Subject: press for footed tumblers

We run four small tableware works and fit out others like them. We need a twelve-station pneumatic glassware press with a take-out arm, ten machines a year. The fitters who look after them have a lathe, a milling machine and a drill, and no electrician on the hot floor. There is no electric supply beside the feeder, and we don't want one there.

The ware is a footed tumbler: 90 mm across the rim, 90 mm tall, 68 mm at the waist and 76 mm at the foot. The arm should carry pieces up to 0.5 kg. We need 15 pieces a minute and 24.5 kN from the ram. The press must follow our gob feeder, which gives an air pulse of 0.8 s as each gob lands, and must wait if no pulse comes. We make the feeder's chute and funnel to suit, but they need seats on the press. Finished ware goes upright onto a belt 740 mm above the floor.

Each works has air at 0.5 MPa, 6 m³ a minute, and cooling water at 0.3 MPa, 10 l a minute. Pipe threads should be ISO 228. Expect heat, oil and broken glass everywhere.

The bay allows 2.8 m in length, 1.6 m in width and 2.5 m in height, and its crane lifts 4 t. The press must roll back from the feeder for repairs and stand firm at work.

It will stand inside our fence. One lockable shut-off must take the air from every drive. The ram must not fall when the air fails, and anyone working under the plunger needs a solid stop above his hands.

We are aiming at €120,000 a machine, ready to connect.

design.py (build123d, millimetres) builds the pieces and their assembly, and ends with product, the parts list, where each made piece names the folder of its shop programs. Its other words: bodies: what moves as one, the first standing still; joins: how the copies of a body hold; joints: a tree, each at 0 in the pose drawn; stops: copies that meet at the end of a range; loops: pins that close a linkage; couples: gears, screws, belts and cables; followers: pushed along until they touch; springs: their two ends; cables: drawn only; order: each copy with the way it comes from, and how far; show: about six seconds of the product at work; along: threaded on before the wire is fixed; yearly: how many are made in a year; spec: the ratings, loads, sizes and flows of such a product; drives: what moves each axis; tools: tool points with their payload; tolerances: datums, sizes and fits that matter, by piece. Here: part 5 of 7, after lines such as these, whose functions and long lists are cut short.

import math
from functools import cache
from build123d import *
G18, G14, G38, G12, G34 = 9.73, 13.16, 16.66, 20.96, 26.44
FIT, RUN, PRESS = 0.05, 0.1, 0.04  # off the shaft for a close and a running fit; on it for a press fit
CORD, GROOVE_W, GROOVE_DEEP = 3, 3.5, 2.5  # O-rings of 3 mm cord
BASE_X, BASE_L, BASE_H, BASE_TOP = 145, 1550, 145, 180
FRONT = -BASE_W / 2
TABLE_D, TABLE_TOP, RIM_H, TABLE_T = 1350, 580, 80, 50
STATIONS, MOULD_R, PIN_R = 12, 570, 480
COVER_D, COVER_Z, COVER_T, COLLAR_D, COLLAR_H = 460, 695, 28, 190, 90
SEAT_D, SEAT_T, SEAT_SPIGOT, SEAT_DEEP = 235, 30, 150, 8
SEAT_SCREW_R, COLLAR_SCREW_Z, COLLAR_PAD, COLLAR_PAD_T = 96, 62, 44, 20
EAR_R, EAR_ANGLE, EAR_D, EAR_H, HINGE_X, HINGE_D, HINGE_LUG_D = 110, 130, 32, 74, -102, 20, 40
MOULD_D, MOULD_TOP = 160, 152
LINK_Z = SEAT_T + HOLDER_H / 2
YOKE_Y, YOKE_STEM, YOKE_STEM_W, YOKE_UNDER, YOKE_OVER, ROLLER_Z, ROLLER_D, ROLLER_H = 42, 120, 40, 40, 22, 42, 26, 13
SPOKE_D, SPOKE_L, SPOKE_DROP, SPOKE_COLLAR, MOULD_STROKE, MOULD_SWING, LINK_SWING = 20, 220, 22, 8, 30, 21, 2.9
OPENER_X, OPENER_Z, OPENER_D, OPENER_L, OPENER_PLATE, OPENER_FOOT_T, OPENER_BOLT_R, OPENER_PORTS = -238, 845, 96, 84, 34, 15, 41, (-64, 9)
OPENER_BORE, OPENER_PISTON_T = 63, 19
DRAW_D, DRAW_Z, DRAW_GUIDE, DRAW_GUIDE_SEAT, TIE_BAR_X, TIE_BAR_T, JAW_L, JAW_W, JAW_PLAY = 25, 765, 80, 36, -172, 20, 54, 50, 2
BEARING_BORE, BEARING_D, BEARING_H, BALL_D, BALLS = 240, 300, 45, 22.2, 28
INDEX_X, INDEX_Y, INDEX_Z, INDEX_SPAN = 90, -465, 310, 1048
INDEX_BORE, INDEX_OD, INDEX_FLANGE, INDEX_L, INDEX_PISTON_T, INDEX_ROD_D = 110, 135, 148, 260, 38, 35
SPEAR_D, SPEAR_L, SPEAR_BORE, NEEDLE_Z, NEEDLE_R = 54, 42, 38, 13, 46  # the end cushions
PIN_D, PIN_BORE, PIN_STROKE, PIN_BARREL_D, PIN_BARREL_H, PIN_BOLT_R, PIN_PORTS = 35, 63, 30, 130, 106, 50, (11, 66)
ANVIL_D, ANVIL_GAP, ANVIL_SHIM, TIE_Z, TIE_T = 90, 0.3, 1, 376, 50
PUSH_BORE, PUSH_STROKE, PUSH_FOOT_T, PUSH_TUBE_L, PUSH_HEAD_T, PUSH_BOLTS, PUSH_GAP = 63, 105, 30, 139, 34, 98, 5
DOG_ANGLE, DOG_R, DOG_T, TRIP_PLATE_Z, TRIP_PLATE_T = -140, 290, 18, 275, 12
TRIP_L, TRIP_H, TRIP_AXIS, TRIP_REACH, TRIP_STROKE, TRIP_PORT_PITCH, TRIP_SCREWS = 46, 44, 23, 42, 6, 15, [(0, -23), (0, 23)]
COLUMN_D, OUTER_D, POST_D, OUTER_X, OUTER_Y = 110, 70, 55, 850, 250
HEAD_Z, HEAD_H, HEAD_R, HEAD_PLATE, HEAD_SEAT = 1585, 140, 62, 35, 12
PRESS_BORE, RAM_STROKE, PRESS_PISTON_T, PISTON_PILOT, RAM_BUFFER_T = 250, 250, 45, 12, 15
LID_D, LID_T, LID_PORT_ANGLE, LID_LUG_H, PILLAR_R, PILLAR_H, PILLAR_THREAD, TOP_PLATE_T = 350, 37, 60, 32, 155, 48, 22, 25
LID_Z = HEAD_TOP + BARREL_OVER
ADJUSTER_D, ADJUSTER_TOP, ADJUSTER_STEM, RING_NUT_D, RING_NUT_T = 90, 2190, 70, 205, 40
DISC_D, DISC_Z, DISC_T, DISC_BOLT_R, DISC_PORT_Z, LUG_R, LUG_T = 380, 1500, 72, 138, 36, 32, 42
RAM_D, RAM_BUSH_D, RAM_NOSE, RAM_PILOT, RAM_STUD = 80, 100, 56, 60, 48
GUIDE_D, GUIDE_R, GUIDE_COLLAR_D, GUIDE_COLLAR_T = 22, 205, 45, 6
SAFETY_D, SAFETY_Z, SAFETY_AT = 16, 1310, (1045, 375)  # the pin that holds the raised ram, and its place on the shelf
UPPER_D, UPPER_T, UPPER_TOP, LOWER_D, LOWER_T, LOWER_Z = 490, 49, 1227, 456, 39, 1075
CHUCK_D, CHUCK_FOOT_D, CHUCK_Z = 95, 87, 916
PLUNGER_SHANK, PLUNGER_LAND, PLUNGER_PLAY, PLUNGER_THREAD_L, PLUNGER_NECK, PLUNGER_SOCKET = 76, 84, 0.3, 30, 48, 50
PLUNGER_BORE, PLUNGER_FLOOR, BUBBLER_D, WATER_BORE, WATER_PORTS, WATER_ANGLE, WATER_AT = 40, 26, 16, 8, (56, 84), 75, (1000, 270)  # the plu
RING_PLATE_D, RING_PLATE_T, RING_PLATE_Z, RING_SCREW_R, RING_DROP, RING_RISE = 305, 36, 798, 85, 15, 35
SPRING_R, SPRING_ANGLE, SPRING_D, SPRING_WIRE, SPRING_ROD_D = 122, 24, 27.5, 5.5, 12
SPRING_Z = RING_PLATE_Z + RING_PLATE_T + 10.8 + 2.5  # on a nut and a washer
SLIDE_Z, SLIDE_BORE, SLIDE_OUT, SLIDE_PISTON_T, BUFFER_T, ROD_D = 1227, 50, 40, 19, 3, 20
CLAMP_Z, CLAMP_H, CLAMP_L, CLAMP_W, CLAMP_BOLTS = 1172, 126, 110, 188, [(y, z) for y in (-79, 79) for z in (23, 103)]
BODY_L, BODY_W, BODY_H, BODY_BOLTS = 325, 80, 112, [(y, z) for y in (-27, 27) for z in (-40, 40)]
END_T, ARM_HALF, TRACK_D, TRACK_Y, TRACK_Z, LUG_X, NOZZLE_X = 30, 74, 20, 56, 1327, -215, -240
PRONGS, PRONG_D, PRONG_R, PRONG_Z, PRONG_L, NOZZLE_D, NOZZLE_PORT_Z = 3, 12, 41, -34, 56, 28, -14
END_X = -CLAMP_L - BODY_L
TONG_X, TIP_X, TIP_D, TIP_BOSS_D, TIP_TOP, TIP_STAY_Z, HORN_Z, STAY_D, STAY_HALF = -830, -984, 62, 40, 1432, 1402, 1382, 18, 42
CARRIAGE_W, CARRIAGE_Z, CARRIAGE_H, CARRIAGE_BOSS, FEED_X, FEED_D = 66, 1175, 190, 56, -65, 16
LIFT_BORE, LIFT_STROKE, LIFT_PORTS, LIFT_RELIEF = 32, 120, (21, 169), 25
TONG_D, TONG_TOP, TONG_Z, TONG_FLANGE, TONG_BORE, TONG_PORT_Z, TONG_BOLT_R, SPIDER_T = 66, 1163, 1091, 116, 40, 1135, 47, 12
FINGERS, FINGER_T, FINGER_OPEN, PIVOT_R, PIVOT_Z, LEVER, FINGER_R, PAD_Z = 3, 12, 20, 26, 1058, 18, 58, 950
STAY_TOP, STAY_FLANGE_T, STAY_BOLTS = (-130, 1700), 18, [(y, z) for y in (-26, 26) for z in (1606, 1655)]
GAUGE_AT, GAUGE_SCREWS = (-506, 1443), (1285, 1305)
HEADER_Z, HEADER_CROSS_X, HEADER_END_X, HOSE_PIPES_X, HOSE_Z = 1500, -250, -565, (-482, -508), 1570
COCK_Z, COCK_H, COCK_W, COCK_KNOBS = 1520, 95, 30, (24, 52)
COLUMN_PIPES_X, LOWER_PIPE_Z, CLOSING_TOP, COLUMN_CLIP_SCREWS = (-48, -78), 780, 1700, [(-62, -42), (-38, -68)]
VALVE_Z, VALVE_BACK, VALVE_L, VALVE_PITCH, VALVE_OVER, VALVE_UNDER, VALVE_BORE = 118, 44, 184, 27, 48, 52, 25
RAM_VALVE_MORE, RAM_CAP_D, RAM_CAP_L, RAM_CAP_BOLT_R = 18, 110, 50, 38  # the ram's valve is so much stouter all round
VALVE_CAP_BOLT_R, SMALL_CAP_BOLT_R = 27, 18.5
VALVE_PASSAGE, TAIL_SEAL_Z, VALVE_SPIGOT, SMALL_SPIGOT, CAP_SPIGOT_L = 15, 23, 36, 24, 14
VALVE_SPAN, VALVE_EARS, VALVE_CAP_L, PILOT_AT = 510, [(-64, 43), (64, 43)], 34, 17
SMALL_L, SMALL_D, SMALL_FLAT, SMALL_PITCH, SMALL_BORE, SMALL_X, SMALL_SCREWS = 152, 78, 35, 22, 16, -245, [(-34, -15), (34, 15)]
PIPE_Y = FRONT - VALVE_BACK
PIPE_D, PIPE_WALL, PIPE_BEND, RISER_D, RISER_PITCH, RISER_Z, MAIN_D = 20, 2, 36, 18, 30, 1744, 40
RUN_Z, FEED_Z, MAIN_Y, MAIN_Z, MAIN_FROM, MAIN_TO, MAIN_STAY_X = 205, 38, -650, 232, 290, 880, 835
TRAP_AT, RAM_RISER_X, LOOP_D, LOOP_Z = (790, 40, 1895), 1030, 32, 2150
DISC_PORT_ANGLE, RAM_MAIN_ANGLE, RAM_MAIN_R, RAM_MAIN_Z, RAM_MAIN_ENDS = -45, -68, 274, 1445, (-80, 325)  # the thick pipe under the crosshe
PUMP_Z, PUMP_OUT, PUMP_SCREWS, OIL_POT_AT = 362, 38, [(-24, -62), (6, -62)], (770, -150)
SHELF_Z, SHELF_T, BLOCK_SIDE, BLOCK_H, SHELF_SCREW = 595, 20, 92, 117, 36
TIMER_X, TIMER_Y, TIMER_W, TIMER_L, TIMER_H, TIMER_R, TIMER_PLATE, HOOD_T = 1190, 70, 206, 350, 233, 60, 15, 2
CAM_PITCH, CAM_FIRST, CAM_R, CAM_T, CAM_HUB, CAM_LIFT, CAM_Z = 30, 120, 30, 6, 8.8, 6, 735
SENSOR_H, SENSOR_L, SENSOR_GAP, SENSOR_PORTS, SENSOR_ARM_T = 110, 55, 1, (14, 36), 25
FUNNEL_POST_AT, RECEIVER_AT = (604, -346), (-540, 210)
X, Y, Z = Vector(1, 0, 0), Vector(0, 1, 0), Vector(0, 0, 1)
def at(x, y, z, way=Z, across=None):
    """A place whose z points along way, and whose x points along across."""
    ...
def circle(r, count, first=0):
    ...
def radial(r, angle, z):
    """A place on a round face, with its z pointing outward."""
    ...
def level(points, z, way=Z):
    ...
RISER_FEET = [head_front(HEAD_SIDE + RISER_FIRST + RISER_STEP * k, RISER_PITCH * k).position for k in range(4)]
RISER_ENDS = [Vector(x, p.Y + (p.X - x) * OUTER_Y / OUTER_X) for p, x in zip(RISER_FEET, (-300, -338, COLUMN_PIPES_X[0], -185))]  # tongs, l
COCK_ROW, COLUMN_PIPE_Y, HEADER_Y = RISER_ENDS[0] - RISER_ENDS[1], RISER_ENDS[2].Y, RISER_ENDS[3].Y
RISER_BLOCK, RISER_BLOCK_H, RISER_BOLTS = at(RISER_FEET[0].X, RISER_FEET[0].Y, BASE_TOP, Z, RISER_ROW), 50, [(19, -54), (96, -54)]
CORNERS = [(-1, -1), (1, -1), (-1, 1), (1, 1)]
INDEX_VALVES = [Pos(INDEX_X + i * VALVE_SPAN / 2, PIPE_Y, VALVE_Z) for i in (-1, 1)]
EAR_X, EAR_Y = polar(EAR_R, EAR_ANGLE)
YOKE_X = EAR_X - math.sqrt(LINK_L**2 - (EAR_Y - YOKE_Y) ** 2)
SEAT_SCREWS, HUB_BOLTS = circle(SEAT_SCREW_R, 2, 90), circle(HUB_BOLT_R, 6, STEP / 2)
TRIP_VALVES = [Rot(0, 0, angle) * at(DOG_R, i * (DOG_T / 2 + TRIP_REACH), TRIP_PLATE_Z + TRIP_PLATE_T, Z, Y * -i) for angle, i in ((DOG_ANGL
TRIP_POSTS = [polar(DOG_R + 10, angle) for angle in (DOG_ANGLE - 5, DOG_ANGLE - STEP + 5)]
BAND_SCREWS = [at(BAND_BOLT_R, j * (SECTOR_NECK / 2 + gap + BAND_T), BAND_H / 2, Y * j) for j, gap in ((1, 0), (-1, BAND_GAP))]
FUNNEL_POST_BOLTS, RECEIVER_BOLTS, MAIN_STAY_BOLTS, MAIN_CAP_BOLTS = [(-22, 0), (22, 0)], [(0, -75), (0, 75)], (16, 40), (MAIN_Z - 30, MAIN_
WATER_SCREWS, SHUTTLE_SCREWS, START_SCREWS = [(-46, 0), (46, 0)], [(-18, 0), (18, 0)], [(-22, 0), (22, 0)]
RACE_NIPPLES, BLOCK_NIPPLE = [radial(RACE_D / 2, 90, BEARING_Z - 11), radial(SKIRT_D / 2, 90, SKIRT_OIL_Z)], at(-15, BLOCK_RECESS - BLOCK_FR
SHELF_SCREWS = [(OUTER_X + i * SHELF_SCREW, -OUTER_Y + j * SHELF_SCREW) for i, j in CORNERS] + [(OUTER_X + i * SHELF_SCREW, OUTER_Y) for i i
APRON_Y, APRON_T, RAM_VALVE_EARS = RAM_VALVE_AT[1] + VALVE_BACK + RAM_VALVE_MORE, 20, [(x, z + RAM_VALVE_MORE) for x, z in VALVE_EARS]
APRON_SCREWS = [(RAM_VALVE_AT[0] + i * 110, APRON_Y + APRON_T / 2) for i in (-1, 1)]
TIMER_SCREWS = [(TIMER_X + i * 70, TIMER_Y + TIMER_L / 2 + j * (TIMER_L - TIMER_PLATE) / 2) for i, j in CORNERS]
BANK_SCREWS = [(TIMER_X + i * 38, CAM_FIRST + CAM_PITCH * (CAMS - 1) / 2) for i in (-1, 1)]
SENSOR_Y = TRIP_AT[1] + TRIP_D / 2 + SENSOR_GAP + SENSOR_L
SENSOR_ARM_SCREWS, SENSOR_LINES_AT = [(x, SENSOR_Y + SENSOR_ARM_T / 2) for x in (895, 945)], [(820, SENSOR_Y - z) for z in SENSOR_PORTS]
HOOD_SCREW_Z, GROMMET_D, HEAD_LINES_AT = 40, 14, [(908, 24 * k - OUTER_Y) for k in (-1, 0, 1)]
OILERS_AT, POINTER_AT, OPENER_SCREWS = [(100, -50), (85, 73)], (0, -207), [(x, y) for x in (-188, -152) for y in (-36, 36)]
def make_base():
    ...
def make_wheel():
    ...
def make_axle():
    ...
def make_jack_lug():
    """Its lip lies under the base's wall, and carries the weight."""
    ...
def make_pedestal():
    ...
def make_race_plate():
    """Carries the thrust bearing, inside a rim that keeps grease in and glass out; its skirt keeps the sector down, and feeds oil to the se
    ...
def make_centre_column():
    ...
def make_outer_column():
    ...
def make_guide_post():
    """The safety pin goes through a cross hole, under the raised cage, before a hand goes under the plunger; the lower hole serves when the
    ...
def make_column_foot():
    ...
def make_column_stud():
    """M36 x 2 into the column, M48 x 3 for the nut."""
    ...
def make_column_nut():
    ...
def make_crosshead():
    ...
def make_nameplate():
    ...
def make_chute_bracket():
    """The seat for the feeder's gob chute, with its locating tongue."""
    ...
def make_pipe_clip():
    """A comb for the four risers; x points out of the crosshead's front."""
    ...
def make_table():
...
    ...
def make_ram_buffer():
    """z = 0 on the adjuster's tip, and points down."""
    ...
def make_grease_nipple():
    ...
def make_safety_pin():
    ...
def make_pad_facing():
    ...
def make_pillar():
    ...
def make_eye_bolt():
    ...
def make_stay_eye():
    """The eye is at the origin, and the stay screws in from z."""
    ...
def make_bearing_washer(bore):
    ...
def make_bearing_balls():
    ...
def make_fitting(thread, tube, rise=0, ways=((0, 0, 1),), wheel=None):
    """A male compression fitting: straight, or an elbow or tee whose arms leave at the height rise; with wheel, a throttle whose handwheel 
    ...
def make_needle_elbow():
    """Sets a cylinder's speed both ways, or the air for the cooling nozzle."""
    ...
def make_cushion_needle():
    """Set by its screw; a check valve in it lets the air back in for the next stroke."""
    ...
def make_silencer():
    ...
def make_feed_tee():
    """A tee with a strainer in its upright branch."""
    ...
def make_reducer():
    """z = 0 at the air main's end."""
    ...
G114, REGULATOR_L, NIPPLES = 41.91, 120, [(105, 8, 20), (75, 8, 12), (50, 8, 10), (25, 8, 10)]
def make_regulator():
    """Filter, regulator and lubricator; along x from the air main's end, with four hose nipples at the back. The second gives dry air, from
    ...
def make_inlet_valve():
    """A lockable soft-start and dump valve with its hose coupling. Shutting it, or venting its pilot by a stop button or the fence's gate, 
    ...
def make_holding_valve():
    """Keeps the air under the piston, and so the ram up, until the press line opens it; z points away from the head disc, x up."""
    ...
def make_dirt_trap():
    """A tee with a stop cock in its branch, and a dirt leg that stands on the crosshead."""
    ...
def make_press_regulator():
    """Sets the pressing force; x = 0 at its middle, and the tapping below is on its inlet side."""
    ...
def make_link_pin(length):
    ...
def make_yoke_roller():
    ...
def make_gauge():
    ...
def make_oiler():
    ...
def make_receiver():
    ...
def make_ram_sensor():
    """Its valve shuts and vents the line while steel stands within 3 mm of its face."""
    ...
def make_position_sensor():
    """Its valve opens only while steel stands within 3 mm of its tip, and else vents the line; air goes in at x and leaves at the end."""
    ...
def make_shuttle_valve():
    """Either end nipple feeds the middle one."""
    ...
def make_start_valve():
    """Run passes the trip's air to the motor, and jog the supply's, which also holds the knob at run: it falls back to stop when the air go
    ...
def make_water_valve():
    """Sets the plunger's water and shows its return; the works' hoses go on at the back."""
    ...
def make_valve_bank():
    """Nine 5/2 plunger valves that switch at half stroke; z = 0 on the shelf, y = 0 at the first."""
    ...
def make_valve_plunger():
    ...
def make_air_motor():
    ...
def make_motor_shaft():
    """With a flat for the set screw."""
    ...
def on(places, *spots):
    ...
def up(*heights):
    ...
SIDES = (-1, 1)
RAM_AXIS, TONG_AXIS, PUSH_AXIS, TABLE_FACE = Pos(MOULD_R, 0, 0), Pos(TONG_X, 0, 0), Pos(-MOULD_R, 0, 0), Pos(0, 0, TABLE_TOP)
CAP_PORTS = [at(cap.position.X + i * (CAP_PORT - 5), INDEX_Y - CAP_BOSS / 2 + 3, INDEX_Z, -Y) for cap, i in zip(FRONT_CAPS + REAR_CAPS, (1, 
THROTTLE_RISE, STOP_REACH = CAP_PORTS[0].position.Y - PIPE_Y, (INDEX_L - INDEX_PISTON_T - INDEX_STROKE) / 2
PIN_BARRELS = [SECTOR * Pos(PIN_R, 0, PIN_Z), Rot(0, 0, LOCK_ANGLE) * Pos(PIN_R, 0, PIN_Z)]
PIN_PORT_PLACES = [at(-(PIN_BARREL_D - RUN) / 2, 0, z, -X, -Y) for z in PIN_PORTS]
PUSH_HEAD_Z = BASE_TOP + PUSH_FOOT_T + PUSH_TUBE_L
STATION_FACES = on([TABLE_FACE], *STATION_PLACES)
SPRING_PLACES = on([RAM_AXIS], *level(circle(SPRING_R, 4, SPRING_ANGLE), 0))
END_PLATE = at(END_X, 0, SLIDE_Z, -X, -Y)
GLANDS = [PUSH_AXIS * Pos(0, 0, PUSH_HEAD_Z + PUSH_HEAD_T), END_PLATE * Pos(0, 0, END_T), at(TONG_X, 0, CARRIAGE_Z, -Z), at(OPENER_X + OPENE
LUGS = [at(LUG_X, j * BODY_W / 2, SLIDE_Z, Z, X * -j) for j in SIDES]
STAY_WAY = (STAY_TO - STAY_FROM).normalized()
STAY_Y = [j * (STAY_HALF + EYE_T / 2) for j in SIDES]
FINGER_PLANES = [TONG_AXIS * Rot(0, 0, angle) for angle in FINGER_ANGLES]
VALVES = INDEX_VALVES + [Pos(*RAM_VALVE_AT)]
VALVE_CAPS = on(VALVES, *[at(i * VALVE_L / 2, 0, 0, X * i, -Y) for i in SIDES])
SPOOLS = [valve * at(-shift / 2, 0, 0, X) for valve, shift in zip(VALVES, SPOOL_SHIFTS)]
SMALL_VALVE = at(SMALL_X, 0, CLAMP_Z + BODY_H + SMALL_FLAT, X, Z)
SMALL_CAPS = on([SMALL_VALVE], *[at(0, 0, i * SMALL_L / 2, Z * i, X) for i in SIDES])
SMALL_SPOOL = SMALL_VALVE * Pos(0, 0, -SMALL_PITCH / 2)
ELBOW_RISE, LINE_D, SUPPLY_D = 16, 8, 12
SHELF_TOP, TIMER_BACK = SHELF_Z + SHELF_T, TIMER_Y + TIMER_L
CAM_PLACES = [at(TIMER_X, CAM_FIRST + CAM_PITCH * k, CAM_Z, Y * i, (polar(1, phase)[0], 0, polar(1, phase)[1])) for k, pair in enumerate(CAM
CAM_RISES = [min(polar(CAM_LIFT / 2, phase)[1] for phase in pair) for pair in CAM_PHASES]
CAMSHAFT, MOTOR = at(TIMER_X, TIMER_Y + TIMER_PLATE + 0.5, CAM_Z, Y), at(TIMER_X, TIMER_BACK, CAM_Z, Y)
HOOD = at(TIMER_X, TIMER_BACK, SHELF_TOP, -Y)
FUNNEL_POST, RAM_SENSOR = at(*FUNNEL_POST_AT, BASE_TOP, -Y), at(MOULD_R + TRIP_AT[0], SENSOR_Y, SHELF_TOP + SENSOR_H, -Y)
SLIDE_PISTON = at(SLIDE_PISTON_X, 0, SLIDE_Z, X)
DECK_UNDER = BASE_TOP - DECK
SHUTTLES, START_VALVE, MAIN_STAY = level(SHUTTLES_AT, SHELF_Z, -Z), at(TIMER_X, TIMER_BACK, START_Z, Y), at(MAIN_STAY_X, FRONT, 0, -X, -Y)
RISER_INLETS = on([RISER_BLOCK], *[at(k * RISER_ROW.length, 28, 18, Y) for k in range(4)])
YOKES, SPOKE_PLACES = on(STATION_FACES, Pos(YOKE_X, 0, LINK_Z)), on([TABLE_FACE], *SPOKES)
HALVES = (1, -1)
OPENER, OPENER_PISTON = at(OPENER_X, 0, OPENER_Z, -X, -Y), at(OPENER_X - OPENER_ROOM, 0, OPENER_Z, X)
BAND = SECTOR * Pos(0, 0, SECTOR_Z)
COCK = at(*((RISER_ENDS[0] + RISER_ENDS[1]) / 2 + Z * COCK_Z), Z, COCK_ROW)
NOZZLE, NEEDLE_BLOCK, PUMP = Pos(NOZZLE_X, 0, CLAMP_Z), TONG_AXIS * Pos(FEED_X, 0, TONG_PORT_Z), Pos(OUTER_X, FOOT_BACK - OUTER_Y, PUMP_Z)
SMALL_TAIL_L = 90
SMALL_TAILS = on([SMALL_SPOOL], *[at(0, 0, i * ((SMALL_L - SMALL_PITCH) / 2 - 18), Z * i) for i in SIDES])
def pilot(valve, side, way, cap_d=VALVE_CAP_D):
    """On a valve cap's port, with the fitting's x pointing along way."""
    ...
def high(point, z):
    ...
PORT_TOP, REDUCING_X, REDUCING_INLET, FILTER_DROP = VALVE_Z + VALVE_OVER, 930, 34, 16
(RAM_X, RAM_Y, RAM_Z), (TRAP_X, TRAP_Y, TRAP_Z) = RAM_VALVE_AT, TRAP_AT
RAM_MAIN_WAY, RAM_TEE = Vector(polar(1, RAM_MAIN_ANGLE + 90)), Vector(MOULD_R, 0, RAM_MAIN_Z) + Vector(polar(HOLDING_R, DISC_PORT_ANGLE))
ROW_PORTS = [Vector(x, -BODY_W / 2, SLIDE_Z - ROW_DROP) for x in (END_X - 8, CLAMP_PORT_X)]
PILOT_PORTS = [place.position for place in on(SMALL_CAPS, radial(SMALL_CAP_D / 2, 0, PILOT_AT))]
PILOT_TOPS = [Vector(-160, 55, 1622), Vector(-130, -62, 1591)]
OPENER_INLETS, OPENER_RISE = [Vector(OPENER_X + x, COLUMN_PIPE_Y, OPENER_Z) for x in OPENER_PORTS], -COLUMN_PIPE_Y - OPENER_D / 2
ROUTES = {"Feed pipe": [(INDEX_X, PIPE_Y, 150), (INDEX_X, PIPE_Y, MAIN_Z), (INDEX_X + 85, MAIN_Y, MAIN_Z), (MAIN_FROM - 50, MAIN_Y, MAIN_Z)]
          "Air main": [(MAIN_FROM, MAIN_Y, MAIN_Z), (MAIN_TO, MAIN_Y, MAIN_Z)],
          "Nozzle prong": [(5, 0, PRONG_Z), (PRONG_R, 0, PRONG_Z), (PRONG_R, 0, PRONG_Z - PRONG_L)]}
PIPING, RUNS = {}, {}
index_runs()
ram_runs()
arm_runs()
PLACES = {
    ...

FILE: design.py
    "Bubbler tube": [at(MOULD_R, 0, CHUCK_Z + PLUNGER_SOCKET, -Z)],
    "Ring plate": on([RAM_AXIS], *up(RING_PLATE_Z)),
    "Forming ring": on([RAM_AXIS], *up(TABLE_TOP + MOULD_TOP)),
    "Forming ring screw": on([RAM_AXIS], *level(circle(RING_SCREW_R, 4, SPRING_ANGLE + 45), RING_PLATE_Z + RING_PLATE_T)),
    "Spring rod": on(SPRING_PLACES, *up(SPRING_ROD_Z)),
    "Spring lock nut": on(SPRING_PLACES, *up(RING_PLATE_Z + RING_PLATE_T)),
    "Spring washer": on(SPRING_PLACES, *up(SPRING_Z - 2.5)),
    "Cage spring": on(SPRING_PLACES, *up(SPRING_Z)),
    "Spring top nut": on(SPRING_PLACES, *up(LOWER_Z + LOWER_T + RING_DROP)),
    "Arm clamp": up(CLAMP_Z),
    "Clamp cap": up(CLAMP_Z),
    "Clamp screw": [at(25, y, CLAMP_Z + z, X) for y, z in CLAMP_BOLTS],
    "Slide body": [Pos(-CLAMP_L, 0, SLIDE_Z)],
    "Slide body screw": [at(-65, y, SLIDE_Z + z, X) for y, z in BODY_BOLTS],
    "Slide end seal": [at(-CLAMP_L - GROOVE_DEEP / 2, 0, SLIDE_Z, X), END_PLATE * Pos(0, 0, -GROOVE_DEEP / 2)],
    "End plate": [END_PLATE],
    "End plate screw": on([END_PLATE], *level(BODY_BOLTS, END_T - 9)),
    "Slide piston": [SLIDE_PISTON],
    "Slide piston seal": on([SLIDE_PISTON], *up(SLIDE_PISTON_T / 2)),
    "Slide buffer": on([SLIDE_PISTON], at(0, 0, 0, -Z), Pos(0, 0, SLIDE_PISTON_T)),
    "Slide rod": [at(TONG_X + CARRIAGE_BOSS, 0, SLIDE_Z, X)],
    "Rod lug": LUGS,
    "Lug screw": on(LUGS, *[at(x, -12, z, -Y) for x, z in LUG_SCREWS]),
    "Track rod": [at(TRACK_TO, j * TRACK_Y, TRACK_Z, -X) for j in SIDES],
    "Track set screw": [Pos(END_X - END_T / 2, j * TRACK_Y, TRACK_Z + (TRACK_D - FIT) / 2 + 25) for j in SIDES],
    "Tip block": [Pos(TIP_X, 0, TRACK_Z)],
    "Lifting eye": [Pos(TIP_X, 0, TIP_TOP)],
    "Stay": [at(*(STAY_FROM + STAY_WAY * EYE_L + Y * y), STAY_WAY, Y) for y in STAY_Y],
    "Stay eye": [at(*(end + Y * y), STAY_WAY * k, Y) for end, k in ((STAY_FROM, 1), (STAY_TO, -1)) for y in STAY_Y],
    "Stay bolt": [at(end.X, j * (STAY_HALF + EYE_T), end.Z, Y * j) for end in (STAY_FROM, STAY_TO) for j in SIDES],
    "Gauge post": [at(0, -ARM_HALF, 0, -Y)],
    "Gauge post screw": [at(END_X - END_T / 2, -ARM_HALF - 8, z, -Y) for z in GAUGE_SCREWS],
    "Gauge": [at(GAUGE_AT[0], -ARM_HALF - 8, GAUGE_AT[1], -Y)],
    "Carriage": on([TONG_AXIS], *up(CARRIAGE_Z)),
    "Carriage bush": [at(TONG_X + i * (CARRIAGE_W / 2 - 25), j * TRACK_Y, TRACK_Z, X * i) for i, j in CORNERS],
    "Lift plug": on([TONG_AXIS], *up(CARRIAGE_Z + CARRIAGE_H)),
    "Lift rod": on([TONG_AXIS], *up(TONG_TOP)),
    "Lift piston seal": on([TONG_AXIS], *up(TONG_TOP + LIFT_TOP - 21)),
    "Tong barrel": on([TONG_AXIS], *up(TONG_Z)),
    "Tong spider": on([TONG_AXIS], *up(TONG_Z)),
    "Spider screw": on([TONG_AXIS], *level(circle(TONG_BOLT_R, FINGERS, 90), TONG_Z - SPIDER_T, -Z)),
    "Tong piston": on([TONG_AXIS], *up(TONG_ROOF)),
    "Tong piston seal": on([TONG_AXIS], *up(TONG_ROOF - 18)),
    "Tong spring": on([TONG_AXIS], *up(TONG_SPRING_Z)),
    "Finger": on(FINGER_PLANES, at(PIVOT_R, 0, PIVOT_Z, -Y)),
    "Finger pin": on(FINGER_PLANES, at(PIVOT_R, -14, PIVOT_Z, Y)),
    "Finger pad": on(FINGER_PLANES, at(FINGER_R - 16, 0, PAD_Z, X, Z)),
    "Pad facing": on(FINGER_PLANES, at(FINGER_R - 16, 0, PAD_Z, X, Z)),
    "Pad screw": on(FINGER_PLANES, at(FINGER_R + 7, 0, PAD_Z, X)),
    "Feed tube": [TONG_AXIS * Pos(FEED_X, 0, FEED_FOOT)],
    "Valve body": INDEX_VALVES,
    "Valve cap": VALVE_CAPS[:4],
    "Valve cap seal": on(VALVE_CAPS, *up(-GROOVE_W / 2)),
    "Valve cap screw": on(VALVE_CAPS[:4], *level(circle(VALVE_CAP_BOLT_R, 4, 45), VALVE_CAP_L)),
    "Spool": SPOOLS,
    "Tail rod": on(SPOOLS, *[at(0, 0, i * ((VALVE_L - VALVE_PITCH) / 2 - 18), Z * i) for i in SIDES]),
    "Valve screw": on(INDEX_VALVES, *[at(x, 0, z, -Y) for x, z in VALVE_EARS]),
    "Silencer": [valve * at(i * 2 * VALVE_PITCH, 0, -VALVE_UNDER - more, -Z) for valve, more in zip(VALVES, (0, 0, RAM_VALVE_MORE)) for i in SIDES],
    "Small valve body": [SMALL_VALVE],
    "Small valve cap": SMALL_CAPS,
    "Small cap seal": on(SMALL_CAPS, *up(-GROOVE_W / 2)),
    "Small cap screw": on(SMALL_CAPS, *level(circle(SMALL_CAP_BOLT_R, 4, 45), VALVE_CAP_L)),
    "Tail seal": on(VALVE_CAPS + SMALL_CAPS, at(0, 0, TAIL_SEAL_Z, -Z)),
    "Small spool": [SMALL_SPOOL],
    "Small tail rod": SMALL_TAILS,
    "Small valve screw": [Pos(SMALL_X + x, y, CLAMP_Z + BODY_H + 2 * SMALL_FLAT) for x, y in SMALL_SCREWS],
    "Shelf block": level([(OUTER_X, -OUTER_Y)], SHELF_Z),
    "Shelf collar": level([(OUTER_X, OUTER_Y)], SHELF_Z),
    "Shelf set screw": [at(OUTER_X, y + (d - RUN) / 2 + 20, SHELF_Z + z, Y) for y, d, z in ((-OUTER_Y, OUTER_D, -30), (-OUTER_Y, OUTER_D, -87), (OUTER_Y, POST_D, -30))],
    "Shelf": up(SHELF_Z),
    "Shelf screw": level(SHELF_SCREWS + APRON_SCREWS, SHELF_TOP),
    "Grommet": level(HEAD_LINES_AT + SENSOR_LINES_AT, SHELF_Z),
    "Apron": [at(RAM_X, APRON_Y, RAM_Z, -Y)],
    "Under screw": level(TIMER_SCREWS + SENSOR_ARM_SCREWS, SHELF_Z, -Z),
    "Sensor arm": [at(0, SENSOR_Y + SENSOR_ARM_T / 2, SHELF_TOP, -Y)],
    "Ram sensor": [RAM_SENSOR],
    "Funnel post": [FUNNEL_POST],
    "Funnel post screw": on([Pos(*FUNNEL_POST_AT)], *level(FUNNEL_POST_BOLTS, DECK_UNDER, -Z)),
    "Funnel bolt": [FUNNEL_POST * Pos(*FUNNEL_POST_EYE, FUNNEL_RIB)],
    "Timer front": [at(TIMER_X, TIMER_Y + TIMER_PLATE, SHELF_TOP, -Y)],
    "Timer back": [at(TIMER_X, TIMER_BACK - TIMER_PLATE, SHELF_TOP, Y, -X)],
    "Timer hood": [HOOD],
    "Hood screw": on([HOOD], *[at(i * (TIMER_W / 2 + HOOD_T), HOOD_SCREW_Z, z, X * i) for i in SIDES for z in (TIMER_PLATE / 2, TIMER_L - TIMER_PLATE / 2)]),
    "Timer bush": [at(TIMER_X, TIMER_Y + TIMER_PLATE, CAM_Z, -Y)],
    "Camshaft": [CAMSHAFT],
    "Cam": CAM_PLACES,
    "Cam set screw": on(CAM_PLACES, radial(18 - FIT / 2, 0, CAM_T + CAM_HUB / 2)),
    "Shaft set screw": [CAMSHAFT * radial(10, 0, CAMSHAFT_L - 10)],
    "Air motor": [MOTOR],
    "Motor shaft": [MOTOR],
    "Motor screw": on([MOTOR], *[Pos(i * 45, 0, 10) for i in SIDES]),
    "Valve bank": [Pos(TIMER_X, CAM_FIRST, SHELF_TOP)],
    "Valve plunger": [Pos(TIMER_X, cam.position.Y, CAM_Z - CAM_R + rise) for cam, rise in zip(CAM_PLACES[::2], CAM_RISES)],
    "Bank screw": level(BANK_SCREWS, SHELF_TOP + 8),
    "Shuttle valve": SHUTTLES,
    "Shuttle screw": on(SHUTTLES, *level(SHUTTLE_SCREWS, 5)),
    "Start valve": [START_VALVE],
    "Start valve screw": on([START_VALVE], *level(START_SCREWS, 44)),
    "Water valve": level([WATER_AT], SHELF_TOP),
    "Water valve screw": on([Pos(*WATER_AT)], *level(WATER_SCREWS, SHELF_TOP + 8)),
    "Safety pin": level([SAFETY_AT], SHELF_TOP),
    "Receiver": level([RECEIVER_AT], BASE_TOP),
    "Receiver screw": on([Pos(*RECEIVER_AT)], *level(RECEIVER_BOLTS, BASE_TOP + 8)),
    "Riser block": [RISER_BLOCK],
    "Riser block screw": on([RISER_BLOCK], *level(RISER_BOLTS, RISER_BLOCK_H)),
    "Main stay": [MAIN_STAY],
    "Main cap": [MAIN_STAY],
    "Main cap screw": [at(MAIN_STAY_X, MAIN_Y - MAIN_CAP_T, z, -Y) for z in MAIN_CAP_BOLTS],
    "Main stay screw": [Pos(MAIN_STAY_X, FRONT + y, BASE_TOP + 12) for y in MAIN_STAY_BOLTS],
    **{name: [Pos(*ROUTES[name][0])] for name in ("Feed pipe", "Air main")},
    **PIPING,
    "Port fitting": [INDEX_VALVES[0] * Pos(VALVE_PITCH, 0, VALVE_OVER), INDEX_VALVES[1] * Pos(-VALVE_PITCH, 0, VALVE_OVER), VALVES[2] * at(0, 0, -VALVE_UNDER - RAM_VALVE_MORE, -Z)],
    "Outlet elbow": [valve * at(i * VALVE_PITCH, 0, VALVE_OVER, Z, X * i) for valve, i in zip(INDEX_VALVES, SIDES)] + [VALVES[2] * at(i * VALVE_PITCH, 0, VALVE_OVER + RAM_VALVE_MORE, Z, -Y) for i in SIDES],
    "Supply elbow": [INDEX_VALVES[1] * at(0, 0, -VALVE_UNDER, -Z, -X)],
    "Left throttle": CAP_PORTS[:1],
    "Right throttle": CAP_PORTS[1:2],
    "Rear throttle": CAP_PORTS[2:],
    "Feed tee": [Pos(INDEX_X, PIPE_Y, FEED_Z)],
    "Reducer": [at(MAIN_FROM, MAIN_Y, MAIN_Z, X)],
    "Regulator": [Pos(MAIN_TO, MAIN_Y, MAIN_Z)],
    "Inlet valve": [at(MAIN_TO + REGULATOR_L, MAIN_Y, MAIN_Z, X, Y)],
    "Holding valve": [RAM_AXIS * radial(DISC_D / 2, DISC_PORT_ANGLE, DISC_Z + DISC_PORT_Z)],
    "Dirt trap": [Pos(*TRAP_AT)],
    "Press regulator": [Pos(REDUCING_X, TRAP_Y, TRAP_Z)],
    "Lid elbow": [RAM_AXIS * radial(LID_D / 2, LID_PORT_ANGLE, LID_Z + 17.5)],
    "Riser fitting": [Pos(p.X, p.Y, BASE_TOP + RISER_BLOCK_H) for p in RISER_FEET] + on([COCK], *level(COCK_WAYS, COCK_H)),
    "Block fitting": RISER_INLETS[:3],
    "Supply fitting": [RISER_INLETS[3], *[RAM_AXIS * radial(CHUCK_FOOT_D / 2, WATER_ANGLE, CHUCK_Z + z) for z in WATER_PORTS]],
    "Line fitting": on([SMALL_VALVE], *[at(SMALL_FLAT, 0, i * SMALL_PITCH, X, Y) for i in SIDES]) + [Pos(TONG_X + FEED_X, 0, FEED_TOP)],
    "Line elbow": [pilot(VALVES[0], -1, Z), pilot(VALVES[0], 1, Z), pilot(VALVES[2], -1, X - Z / 2, RAM_CAP_D), pilot(VALVES[2], 1, -Z, RAM_CAP_D), *on(PIN_BARRELS[:1], *PIN_PORT_PLACES),
                   at(TONG_X - CARRIAGE_W / 2, 0, CARRIAGE_Z + LIFT_PORTS[1], -X, Z)],
    "Needle elbow": [at(-MOULD_R, 42, BASE_TOP + 16, Y), at(-MOULD_R, 42, PUSH_HEAD_Z + 10, Y), NOZZLE * at(0, -NOZZLE_D / 2, NOZZLE_PORT_Z, -Y, -X), at(TONG_X, -CARRIAGE_W / 2, CARRIAGE_Z + LIFT_PORTS[0], -Y)],
    "Line tee": [pilot(VALVES[1], -1, Z), pilot(VALVES[1], 1, Z), *on(PIN_BARRELS[1:], *PIN_PORT_PLACES)],
    "Seat screw": on(STATION_FACES, *level(SEAT_SCREWS, SEAT_T - 0.3)),
    "Hinge pin": on(STATION_FACES, Pos(HINGE_X, 0, SEAT_T)),
    "Mould link": on(YOKES, *[at(0, j * YOKE_Y, 0, Z, (EAR_X - YOKE_X, j * (EAR_Y - YOKE_Y), 0)) for j in HALVES]),
    "Knuckle pin": on(STATION_FACES, *[Pos(EAR_X, j * EAR_Y, LINK_Z + EAR_H / 2) for j in HALVES]),

    "Yoke pin": on(YOKES, *[Pos(0, j * YOKE_Y, YOKE_OVER) for j in HALVES]),
    "Mould yoke": YOKES,
    "Yoke roller": on(YOKES, *up(ROLLER_Z)),
    "Spoke": SPOKE_PLACES,
    "Mould spring": on(SPOKE_PLACES, *up(SPOKE_COLLAR)),
    "Collar screw": [radial((COLUMN_D - RUN) / 2 + COLLAR_SCREW_L, -90, COVER_Z + COLLAR_SCREW_Z)],
    "Opener bracket": [Pos(OPENER_X, 0, OPENER_Z)],
    "Opener foot screw": level(OPENER_SCREWS, COVER_Z + COVER_T + OPENER_FOOT_T),
    "Opener barrel": [OPENER],
    "Opener screw": on(GLANDS[3:], *level(circle(OPENER_BOLT_R, 4, 45), 0)),
    "Opener end seal": on([OPENER], *up(GROOVE_W / 2)),
    "Opener piston": [OPENER_PISTON],
    "Opener piston seal": on([OPENER_PISTON], *up(OPENER_PISTON_T / 2)),
    "Opener rod": on([OPENER_PISTON], *up(OPENER_PISTON_T)),
    "Tie bar": [at(TIE_BAR_X, 0, OPENER_Z, X, -Z)],
    "Tie bar nut": [at(TIE_BAR_X + TIE_BAR_T, 0, z, X) for z in (OPENER_Z, DRAW_Z)],
    "Draw rod": [at(JAW_X + JAW_L / 2, 0, DRAW_Z, X)],
    "Opener hook": [Pos(JAW_X, 0, DRAW_Z)],
    "Trip band": [BAND],
    "Band screw": on([BAND], *BAND_SCREWS),
    "Trip post": level(TRIP_POSTS, BASE_TOP),
    "Trip plate": up(TRIP_PLATE_Z),
    "Trip plate screw": level(TRIP_POSTS, TRIP_PLATE_Z + TRIP_PLATE_T - 0.3),
    "Trip valve": TRIP_VALVES,
    "Trip plunger": [valve * at(TRIP_REACH + out, 0, TRIP_AXIS, X) for valve, out in zip(TRIP_VALVES, (0, TRIP_STROKE))],
    "Trip valve screw": on(TRIP_VALVES, *level(TRIP_SCREWS, 6)),
    "Oil pump": [PUMP],
    "Pump screw": on([PUMP], *[at(x, 8, z, Y) for x, z in PUMP_SCREWS]),
    "Oil pot": level([OIL_POT_AT], SHELF_Z, -Z),
    "Oil inlet": RACE_NIPPLES[:1],
    "Slide barrel": [at(-CLAMP_L, 0, SLIDE_Z, -X)],
    "Cooling nozzle": [NOZZLE],
    "Nozzle prong": [NOZZLE * Rot(0, 0, 90 + 360 * k / PRONGS) * Pos(*ROUTES["Nozzle prong"][0]) for k in range(PRONGS)],
    "Column clip": up(CLAMP_Z - 8),
    "Column clip screw": level(COLUMN_CLIP_SCREWS, CLAMP_Z - 8, -Z),
    "Tip set screw": [at(TIP_X, j * TRACK_Y, TRACK_Z - (TRACK_D - FIT) / 2 - 10, -Z) for j in SIDES],
    "Stay bracket": [HERE],
    "Stay bracket screw": [at(-HEAD_R - STAY_FLANGE_T, y, z, -X) for y, z in STAY_BOLTS],
    "Cock body": [COCK],
    "Needle block": [NEEDLE_BLOCK],
    "Needle": on([NEEDLE_BLOCK], *BLOCK_NEEDLES) + on([COCK], *COCK_NEEDLES),
    "Hex nipple": [TONG_AXIS * radial(TONG_D / 2, 180, TONG_PORT_Z)],
    "Ball knob": on(SMALL_TAILS[1:], *up(SMALL_TAIL_L)),
    "Ram valve body": VALVES[2:],
    "Ram valve cap": VALVE_CAPS[4:],
    "Ram cap screw": on(VALVE_CAPS[4:], *level(circle(RAM_CAP_BOLT_R, 4, 45), RAM_CAP_L)),
    "Ram valve screw": on(VALVES[2:], *[at(x, 0, z, -Y) for x, z in RAM_VALVE_EARS]),
    "Supply tee": [INDEX_VALVES[0] * at(0, 0, -VALVE_UNDER, -Z)],
    "Ram tee": [at(*RAM_TEE, Z, RAM_MAIN_WAY)],
    "Line filter": [at(REDUCING_X + REDUCING_INLET, TRAP_Y, TRAP_Z, X, -Z)],
    "Header tee": [Pos(HEADER_END_X, HEADER_Y, HEADER_Z)],
    "Pipe ring": [at(END_X - END_T / 2, -ARM_HALF - 8, HEADER_Z, -Y)],
    "Gauge elbow": [at(GAUGE_AT[0], -ARM_HALF, GAUGE_AT[1], Y, -X)],
    "Line oiler": [SMALL_VALVE * at(SMALL_FLAT, 0, 0, X, Y)],
    "Stud elbow": [at(*port_at, -Y, way) for port_at, way in zip(ROW_PORTS, (X, -X))] + [at(end.X, end.Y, COCK_Z, -Z, -X) for end in RISER_ENDS[:2]],
    "Pilot elbow": [at(*port_at, Z, high(top - port_at, 0)) for port_at, top in zip(PILOT_PORTS, PILOT_TOPS)],
    "Opening throttle": [at(*(OPENER_INLETS[0] + Y * OPENER_RISE), -Y)],
    "Closing throttle": [at(*(OPENER_INLETS[1] + Y * OPENER_RISE), -Y)],
    "Draw guide": [at(OPENER_X, 0, DRAW_Z, -X)],
}


def copies(name, piece):
    return [place * piece for place in PLACES[name]]


def every(*names):
    """The copies of pieces; a name with a number stands for that copy."""
    return [copy for name in names for copy in ([f"{name}-{k + 1}" for k in range(len(PLACES[name]))] if name in PLACES else [name])]


def some(name, *numbers):
    return [f"{name}-{k}" for k in numbers]


def place_of(copy):
    name, _, number = copy.rpartition("-")
    return PLACES[name][int(number) - 1]


def spot(place, x=0, y=0, z=0):
    return (place * Pos(x, y, z)).position


def way_of(place, x=0, y=0, z=1):
    return spot(place, x, y, z) - place.position


def numbers(vector):
    return [round(v, 3) for v in vector]


O_RINGS = {
    "Cushion seal": (SPEAR_D, CORD), "Index piston seal": (INDEX_BORE - 5, CORD), "Index rod seal": (INDEX_ROD_D, CORD), "Index cap seal": (INDEX_BORE, CORD),
    "Pin piston seal": (PIN_BORE - 5, CORD), "Pin rod seal": (PIN_D, CORD), "Pin base seal": (PIN_BORE + 2, CORD), "Push-up piston seal": (PUSH_BORE - 5, CORD),
    "Push-up end seal": (PUSH_BORE, CORD), "Gland seal": (ROD_D, CORD), "Barrel seal": (PRESS_BORE, CORD), "Adjuster seal": (ADJUSTER_STEM, CORD),
    "Ram seal": (RAM_D, CORD), "Press piston seal": (PRESS_BORE - 10, 6), "Slide end seal": (SLIDE_BORE + 2, CORD), "Slide piston seal": (SLIDE_BORE - 5, CORD),
    "Lift piston seal": (LIFT_BORE - 5, CORD), "Tong piston seal": (TONG_BORE - 5, CORD), "Plunger seal": (PLUNGER_NECK, CORD), "Valve cap seal": (VALVE_SPIGOT, CORD),
    "Small cap seal": (SMALL_SPIGOT, CORD), "Opener piston seal": (OPENER_BORE - 5, CORD), "Opener end seal": (OPENER_BORE, CORD),
}

if __name__ == "__main__":
    assembly = Compound(children=[
        *copies("Base", make_base()),  # Base
        *copies("Wheel", make_wheel()),  # Wheel
        *copies("Axle", make_axle()),  # Axle
        *copies("Jack lug", make_jack_lug()),  # Jack lug
        *copies("Jack lug bolt", make_cap_screw(10, 30)),  # Jack lug bolt
        *copies("Jack nut", make_nut(24)),  # Jack nut
        *copies("Jack screw", make_bolt(24, 130)),  # Jack screw
        *copies("Pedestal", make_pedestal()),  # Pedestal
        *copies("Pedestal bolt", make_bolt(16, 50)),  # Pedestal bolt
        *copies("Centre column", make_centre_column()),  # Centre column
        *copies("Column foot", make_column_foot()),  # Column foot
        *copies("Outer column", make_outer_column()),  # Outer column
        *copies("Guide post", make_guide_post()),  # Guide post
        *copies("Anvil shim", make_sleeve(70, ANVIL_D - 2 * RUN, ANVIL_SHIM)),  # Anvil shim
        *copies("Anvil", make_anvil()),  # Anvil
        *copies("Lock stand", make_lock_stand()),  # Lock stand
        *copies("Post bolt", make_bolt(24, 80)),  # Post bolt
        *copies("Foot bolt", make_bolt(24, 220)),  # Foot bolt
        *copies("Anvil tie", make_anvil_tie()),  # Anvil tie
        *copies("Tie set screw", make_set_screw(12, 25)),  # Tie set screw
        *copies("Sector bush", make_sector_bush()),  # Sector bush
        *copies("Sector", make_sector()),  # Sector
        *copies("Pin arm", make_pin_arm()),  # Pin arm
        *copies("Arm screw", make_cap_screw(12, 70)),  # Arm screw
        *copies("Arm dowel", make_dowel(16, 50)),  # Arm dowel
        *copies("Race plate", make_race_plate()),  # Race plate
        *copies("Race screw", make_cap_screw(12, 90)),  # Race screw
        *copies("Grease nipple", make_grease_nipple()),  # Grease nipple
        *copies("Bearing housing washer", make_bearing_washer(BEARING_BORE + 3)),  # Bearing housing washer
        *copies("Bearing balls", make_bearing_balls()),  # Bearing balls
        *copies("Bearing shaft washer", make_bearing_washer(BEARING_BORE)),  # Bearing shaft washer
        *copies("Table", make_table()),  # Table
        *copies("Hub", make_hub()),  # Hub
        *copies("Hub screw", make_cap_screw(12, 130)),  # Hub screw
        *copies("Hub bush", make_hub_bush()),  # Hub bush
        *copies("Index ring", make_index_ring()),  # Index ring
        *copies("Index bush", make_index_bush()),  # Index bush
        *copies("Ring screw", make_sunk_screw(12, 50)),  # Ring screw
        *copies("Ring dowel", make_dowel(12, 40)),  # Ring dowel
        *copies("Mould seat", make_mould_seat()),  # Mould seat
        *copies("Mould", make_mould()),  # Mould
        *copies("Mould holder", make_mould_holder()),  # Mould holder
        *copies("Holder screw", make_sunk_screw(6, 25)),  # Holder screw
        *copies("Mould bottom", make_mould_bottom()),  # Mould bottom
        *copies("Hub cover", make_hub_cover()),  # Hub cover
        *copies("Cover set screw", make_set_screw(16, 40)),  # Cover set screw
        *copies("Pointer", make_pointer()),  # Pointer
        *copies("Pointer screw", make_cap_screw(8, 30)),  # Pointer screw
        *copies("Oiler", make_oiler()),  # Oiler
        *copies("Hose eye", make_eye_bolt()),  # Hose eye
        *copies("Index block", make_index_block()),  # Index block
        *copies("Rack", make_rack()),  # Rack
        *copies("Rack screw", make_cap_screw(8, 100)),  # Rack screw
        *copies("Rack dowel", make_dowel(10, 30)),  # Rack dowel
        *copies("Index rod", make_index_rod()),  # Index rod
        *copies("Index piston", make_index_piston()),  # Index piston
        *copies("Index piston seal", make_o_ring(*O_RINGS["Index piston seal"])),  # Index piston seal
        *copies("Index barrel", make_index_barrel()),  # Index barrel
        *copies("Front cap", make_front_cap()),  # Front cap
        *copies("Rear cap", make_rear_cap()),  # Rear cap
        *copies("Index rod seal", make_o_ring(*O_RINGS["Index rod seal"])),  # Index rod seal
        *copies("Index cap seal", make_o_ring(*O_RINGS["Index cap seal"])),  # Index cap seal
        *copies("Cushion seal", make_o_ring(*O_RINGS["Cushion seal"])),  # Cushion seal
        *copies("Cushion needle", make_cushion_needle()),  # Cushion needle
        *copies("Index cap screw", make_cap_screw(8, 40)),  # Index cap screw
        *copies("Stop nut", make_nut(16)),  # Stop nut
        *copies("Stop screw", make_bolt(16, 130)),  # Stop screw
        *copies("Index foot screw", make_cap_screw(12, 45)),  # Index foot screw
        *copies("Foot dowel", make_dowel(12, 40)),  # Foot dowel
        *copies("Bar post", make_bar_post()),  # Bar post
        *copies("Slide bar", make_slide_bar()),  # Slide bar
        *copies("Bar screw", make_cap_screw(12, 110)),  # Bar screw
        *copies("Rail post", make_rail_post()),  # Rail post
        *copies("Curved rail", make_curved_rail()),  # Curved rail
        *copies("Rail screw", make_sunk_screw(10, 40)),  # Rail screw
        *copies("Pin barrel", make_pin_barrel()),  # Pin barrel
        *copies("Index pin", make_index_pin()),  # Index pin
        *copies("Pin piston seal", make_o_ring(*O_RINGS["Pin piston seal"])),  # Pin piston seal
        *copies("Pin rod seal", make_o_ring(*O_RINGS["Pin rod seal"])),  # Pin rod seal
        *copies("Pin base seal", make_o_ring(*O_RINGS["Pin base seal"])),  # Pin base seal
        *copies("Pin barrel screw", make_cap_screw(8, 110)),  # Pin barrel screw
        *copies("Flag nut", make_nut(12)),  # Flag nut
        *copies("Flag screw", make_cap_screw(12, 130)),  # Flag screw
        *copies("Position sensor", make_position_sensor()),  # Position sensor
        *copies("Push-up foot", make_push_up_foot()),  # Push-up foot
        *copies("Push-up barrel", make_push_up_barrel()),  # Push-up barrel
        *copies("Push-up pillar", make_push_up_pillar()),  # Push-up pillar
        *copies("Push-up head", make_push_up_head()),  # Push-up head
        *copies("Push-up screw", make_cap_screw(10, 220)),  # Push-up screw
        *copies("Push-up piston", make_push_up_piston()),  # Push-up piston
        *copies("Push-up rod", make_push_up_rod()),  # Push-up rod
        *copies("Push-up piston seal", make_o_ring(*O_RINGS["Push-up piston seal"])),  # Push-up piston seal
        *copies("Push-up end seal", make_o_ring(*O_RINGS["Push-up end seal"])),  # Push-up end seal
        *copies("Gland", make_gland()),  # Gland
        *copies("Gland seal", make_o_ring(*O_RINGS["Gland seal"])),  # Gland seal
        *copies("Gland wiper", make_gland_wiper()),  # Gland wiper
        *copies("Crosshead", make_crosshead()),  # Crosshead
        *copies("Column stud", make_column_stud()),  # Column stud
        *copies("Column nut", make_column_nut()),  # Column nut
        *copies("Crosshead bolt", make_bolt(24, 180)),  # Crosshead bolt
        *copies("Nameplate", make_nameplate()),  # Nameplate
        *copies("Nameplate screw", make_cap_screw(4, 10)),  # Nameplate screw
        *copies("Chute bracket", make_chute_bracket()),  # Chute bracket
        *copies("Bracket bolt", make_bolt(10, 25)),  # Bracket bolt
        *copies("Pipe clip", make_pipe_clip()),  # Pipe clip
        *copies("Clip screw", make_cap_screw(6, 25)),  # Clip screw
        *copies("Press barrel", make_press_barrel()),  # Press barrel
        *copies("Flange screw", make_cap_screw(16, 45)),  # Flange screw
        *copies("Barrel seal", make_o_ring(*O_RINGS["Barrel seal"])),  # Barrel seal
        *copies("Cylinder lid", make_cylinder_lid()),  # Cylinder lid
        *copies("Pillar", make_pillar()),  # Pillar
        *copies("Top plate", make_top_plate()),  # Top plate
        *copies("Top plate screw", make_sunk_screw(12, 40)),  # Top plate screw
        *copies("Ring nut", make_ring_nut()),  # Ring nut
        *copies("Adjuster", make_adjuster()),  # Adjuster
        *copies("Ram buffer", make_ram_buffer()),  # Ram buffer
        *copies("Adjuster seal", make_o_ring(*O_RINGS["Adjuster seal"])),  # Adjuster seal
        *copies("Head disc", make_head_disc()),  # Head disc
        *copies("Disc screw", make_cap_screw(12, 140)),  # Disc screw
        *copies("Ram bush", make_ram_bush()),  # Ram bush
        *copies("Ram seal", make_o_ring(*O_RINGS["Ram seal"])),  # Ram seal
        *copies("Ram", make_ram()),  # Ram
        *copies("Press piston", make_press_piston()),  # Press piston
        *copies("Press piston seal", make_o_ring(*O_RINGS["Press piston seal"])),  # Press piston seal
        *copies("Guide rod", make_guide_rod()),  # Guide rod
        *copies("Guide top nut", make_lock_nut(16)),  # Guide top nut
        *copies("Guide buffer", make_sleeve(GUIDE_D + 1, GUIDE_COLLAR_D, GUIDE_COLLAR_T)),  # Guide buffer
        *copies("Guide washer", make_sleeve(17, GUIDE_COLLAR_D, GUIDE_COLLAR_T)),  # Guide washer
        *copies("Guide stop nut", make_lock_nut(16)),  # Guide stop nut
        *copies("Upper plate", make_upper_plate()),  # Upper plate
        *copies("Guide bush", make_sleeve(GUIDE_D, GUIDE_D + 3, 30)),  # Guide bush
        *copies("Post bush", make_sleeve(POST_D, POST_D + 5, 40, 0.8)),  # Post bush
        *copies("Ram nut", make_ram_nut()),  # Ram nut
        *copies("Lower plate", make_lower_plate()),  # Lower plate
        *copies("Trip rod", make_trip_rod()),  # Trip rod
        *copies("Plunger holder", make_plunger_holder()),  # Plunger holder
        *copies("Plunger", make_plunger()),  # Plunger
        *copies("Plunger seal", make_o_ring(*O_RINGS["Plunger seal"])),  # Plunger seal
        *copies("Bubbler tube", make_bubbler_tube()),  # Bubbler tube
        *copies("Ring plate", make_ring_plate()),  # Ring plate
        *copies("Forming ring", make_forming_ring()),  # Forming ring
        *copies("Forming ring screw", make_cap_screw(10, 50)),  # Forming ring screw
        *copies("Spring rod", make_spring_rod()),  # Spring rod
        *copies("Spring lock nut", make_nut(12)),  # Spring lock nut
        *copies("Spring washer", make_sleeve(13, 24, 2.5)),  # Spring washer
        *copies("Cage spring", make_cage_spring()),  # Cage spring
        *copies("Spring top nut", make_lock_nut(12)),  # Spring top nut
        *copies("Arm clamp", make_arm_clamp()),  # Arm clamp
        *copies("Clamp cap", make_clamp_cap()),  # Clamp cap
        *copies("Clamp screw", make_cap_screw(12, 45)),  # Clamp screw
        *copies("Slide body", make_slide_body()),  # Slide body
        *copies("Slide body screw", make_cap_screw(8, 60)),  # Slide body screw
        *copies("Slide end seal", make_o_ring(*O_RINGS["Slide end seal"])),  # Slide end seal
        *copies("End plate", make_end_plate()),  # End plate
        *copies("End plate screw", make_cap_screw(8, 35)),  # End plate screw
        *copies("Slide piston", make_slide_piston()),  # Slide piston
        *copies("Slide piston seal", make_o_ring(*O_RINGS["Slide piston seal"])),  # Slide piston seal
        *copies("Slide buffer", make_sleeve(36, 46, BUFFER_T)),  # Slide buffer
        *copies("Slide rod", make_slide_rod()),  # Slide rod
        *copies("Rod lug", make_rod_lug()),  # Rod lug
        *copies("Lug screw", make_cap_screw(6, 25)),  # Lug screw
        *copies("Track rod", make_track_rod()),  # Track rod
        *copies("Track set screw", make_set_screw(8, 25)),  # Track set screw
        *copies("Tip block", make_tip_block()),  # Tip block
        *copies("Lifting eye", make_eye_bolt()),  # Lifting eye
        *copies("Stay", make_stay()),  # Stay
        *copies("Stay eye", make_stay_eye()),  # Stay eye
        *copies("Stay bolt", make_bolt(12, 40)),  # Stay bolt
        *copies("Gauge post", make_gauge_post()),  # Gauge post
        *copies("Gauge post screw", make_cap_screw(5, 16)),  # Gauge post screw
        *copies("Gauge", make_gauge()),  # Gauge
        *copies("Carriage", make_carriage()),  # Carriage
        *copies("Carriage bush", make_sleeve(TRACK_D, TRACK_D + 6, 25)),  # Carriage bush
        *copies("Lift plug", make_lift_plug()),  # Lift plug
        *copies("Lift rod", make_lift_rod()),  # Lift rod
        *copies("Lift piston seal", make_o_ring(*O_RINGS["Lift piston seal"])),  # Lift piston seal
        *copies("Tong barrel", make_tong_barrel()),  # Tong barrel
        *copies("Tong spider", make_tong_spider()),  # Tong spider
        *copies("Spider screw", make_cap_screw(6, 20)),  # Spider screw
        *copies("Tong piston", make_tong_piston()),  # Tong piston
        *copies("Tong piston seal", make_o_ring(*O_RINGS["Tong piston seal"])),  # Tong piston seal
        *copies("Tong spring", make_tong_spring()),  # Tong spring
        *copies("Finger", make_finger()),  # Finger
        *copies("Finger pin", make_dowel(6, 28)),  # Finger pin
        *copies("Finger pad", make_finger_pad()),  # Finger pad
        *copies("Pad facing", make_pad_facing()),  # Pad facing
        *copies("Pad screw", make_cap_screw(5, 20)),  # Pad screw
        *copies("Feed tube", make_feed_tube()),  # Feed tube
        *copies("Valve body", make_valve_body()),  # Valve body
        *copies("Valve cap", make_valve_cap()),  # Valve cap
        *copies("Valve cap seal", make_o_ring(*O_RINGS["Valve cap seal"])),  # Valve cap seal
        *copies("Valve cap screw", make_cap_screw(5, 45)),  # Valve cap screw
        *copies("Spool", make_spool()),  # Spool
        *copies("Tail rod", make_dowel(6, 100)),  # Tail rod
        *copies("Valve screw", make_cap_screw(10, 60)),  # Valve screw
        *copies("Silencer", make_silencer()),  # Silencer
        *copies("Small valve body", make_small_valve_body()),  # Small valve body
        *copies("Small valve cap", make_small_valve_cap()),  # Small valve cap
        *copies("Small cap seal", make_o_ring(*O_RINGS["Small cap seal"])),  # Small cap seal
        *copies("Small cap screw", make_cap_screw(4, 40)),  # Small cap screw
        *copies("Tail seal", make_tail_seal()),  # Tail seal
        *copies("Small spool", make_small_spool()),  # Small spool
        *copies("Small tail rod", make_dowel(6, SMALL_TAIL_L)),  # Small tail rod
        *copies("Small valve screw", make_cap_screw(6, 80)),  # Small valve screw
        *copies("Shelf block", make_shelf_block()),  # Shelf block
        *copies("Shelf collar", make_shelf_collar()),  # Shelf collar
        *copies("Shelf set screw", make_set_screw(12, 20)),  # Shelf set screw
        *copies("Shelf", make_shelf()),  # Shelf
        *copies("Shelf screw", make_cap_screw(8, 35)),  # Shelf screw
        *copies("Grommet", make_sleeve(LINE_D, GROMMET_D + 0.2, SHELF_T)),  # Grommet
        *copies("Apron", make_apron()),  # Apron
        *copies("Under screw", make_cap_screw(8, 35)),  # Under screw

        *copies("Sensor arm", make_sensor_arm()),  # Sensor arm
        *copies("Ram sensor", make_ram_sensor()),  # Ram sensor
        *copies("Funnel post", make_funnel_post()),  # Funnel post
        *copies("Funnel post screw", make_cap_screw(8, 60)),  # Funnel post screw
        *copies("Funnel bolt", make_bolt(12, 20)),  # Funnel bolt
        *copies("Timer front", make_timer_front()),  # Timer front
        *copies("Timer back", make_timer_back()),  # Timer back
        *copies("Timer hood", make_timer_hood()),  # Timer hood
        *copies("Hood screw", make_cap_screw(5, 12)),  # Hood screw
        *copies("Timer bush", make_sleeve(16, 22, 16)),  # Timer bush
        *copies("Camshaft", make_camshaft()),  # Camshaft
        *copies("Cam", make_cam()),  # Cam
        *copies("Cam set screw", make_set_screw(5, 8)),  # Cam set screw
        *copies("Shaft set screw", make_set_screw(5, 6)),  # Shaft set screw
        *copies("Air motor", make_air_motor()),  # Air motor
        *copies("Motor shaft", make_motor_shaft()),  # Motor shaft
        *copies("Motor screw", make_cap_screw(6, 20)),  # Motor screw
        *copies("Valve bank", make_valve_bank()),  # Valve bank
        *copies("Valve plunger", make_valve_plunger()),  # Valve plunger
        *copies("Bank screw", make_cap_screw(8, 25)),  # Bank screw
        *copies("Shuttle valve", make_shuttle_valve()),  # Shuttle valve
        *copies("Shuttle screw", make_cap_screw(5, 16)),  # Shuttle screw
        *copies("Start valve", make_start_valve()),  # Start valve
        *copies("Start valve screw", make_cap_screw(5, 55)),  # Start valve screw
        *copies("Water valve", make_water_valve()),  # Water valve
        *copies("Water valve screw", make_cap_screw(8, 25)),  # Water valve screw
        *copies("Safety pin", make_safety_pin()),  # Safety pin
        *copies("Receiver", make_receiver()),  # Receiver
        *copies("Receiver screw", make_cap_screw(10, 25)),  # Receiver screw
        *copies("Riser block", make_riser_block()),  # Riser block
        *copies("Riser block screw", make_cap_screw(10, 70)),  # Riser block screw
        *copies("Main stay", make_main_stay()),  # Main stay
        *copies("Main stay screw", make_cap_screw(8, 30)),  # Main stay screw
        *copies("Main cap", make_main_cap()),  # Main cap
        *copies("Main cap screw", make_cap_screw(8, 45)),  # Main cap screw
        *copies("Rear pipe", make_rear_pipe()),  # Rear pipe
        *copies("Front pipe", make_front_pipe()),  # Front pipe
        *copies("Cross pipe", make_cross_pipe()),  # Cross pipe
        *copies("Feed pipe", make_feed_pipe()),  # Feed pipe
        *copies("Air main", make_air_main()),  # Air main
        *copies("Return pipe", make_return_pipe()),  # Return pipe
        *copies("Press pipe", make_press_pipe()),  # Press pipe
        *copies("Loop pipe", make_loop_pipe()),  # Loop pipe
        *copies("Supply riser", make_supply_riser()),  # Supply riser
        *copies("Tong riser", make_tong_riser()),  # Tong riser
        *copies("Port fitting", make_fitting(G12, PIPE_D)),  # Port fitting
        *copies("Outlet elbow", make_fitting(G12, PIPE_D, RUN_Z - PORT_TOP, ((1, 0, 0),))),  # Outlet elbow
        *copies("Supply elbow", make_fitting(G12, PIPE_D, VALVE_Z - VALVE_UNDER - FEED_Z, ((1, 0, 0),))),  # Supply elbow
        *copies("Left throttle", make_fitting(G14, PIPE_D, THROTTLE_RISE, ((1, 0, 0),), (0, 1, 0))),  # Left throttle
        *copies("Right throttle", make_fitting(G14, PIPE_D, THROTTLE_RISE, ((-1, 0, 0),), (0, 1, 0))),  # Right throttle
        *copies("Rear throttle", make_fitting(G14, PIPE_D, THROTTLE_RISE, ((0, -1, 0),), (0, 1, 0))),  # Rear throttle
        *copies("Feed tee", make_feed_tee()),  # Feed tee
        *copies("Reducer", make_reducer()),  # Reducer
        *copies("Regulator", make_regulator()),  # Regulator
        *copies("Inlet valve", make_inlet_valve()),  # Inlet valve
        *copies("Holding valve", make_holding_valve()),  # Holding valve
        *copies("Dirt trap", make_dirt_trap()),  # Dirt trap
        *copies("Press regulator", make_press_regulator()),  # Press regulator
        *copies("Lid elbow", make_fitting(G34, LOOP_D, 36, ((1, 0, 0),))),  # Lid elbow
        *copies("Riser fitting", make_fitting(G38, RISER_D)),  # Riser fitting
        *copies("Block fitting", make_fitting(G14, LINE_D)),  # Block fitting
        *copies("Supply fitting", make_fitting(G14, SUPPLY_D)),  # Supply fitting
        *copies("Line fitting", make_fitting(G18, LINE_D)),  # Line fitting
        *copies("Line elbow", make_fitting(G18, LINE_D, ELBOW_RISE, ((1, 0, 0),))),  # Line elbow
        *copies("Needle elbow", make_needle_elbow()),  # Needle elbow
        *copies("Line tee", make_fitting(G18, LINE_D, ELBOW_RISE, ((1, 0, 0), (-1, 0, 0)))),  # Line tee
        *copies("Seat screw", make_sunk_screw(10, 50)),  # Seat screw
        *copies("Hinge pin", make_hinge_pin()),  # Hinge pin
        *copies("Mould link", make_mould_link()),  # Mould link
        *copies("Knuckle pin", make_link_pin(70)),  # Knuckle pin
        *copies("Yoke pin", make_link_pin(55)),  # Yoke pin
        *copies("Mould yoke", make_mould_yoke()),  # Mould yoke
        *copies("Yoke roller", make_yoke_roller()),  # Yoke roller
        *copies("Spoke", make_spoke()),  # Spoke
        *copies("Mould spring", make_mould_spring()),  # Mould spring
        *copies("Collar screw", make_collar_screw()),  # Collar screw
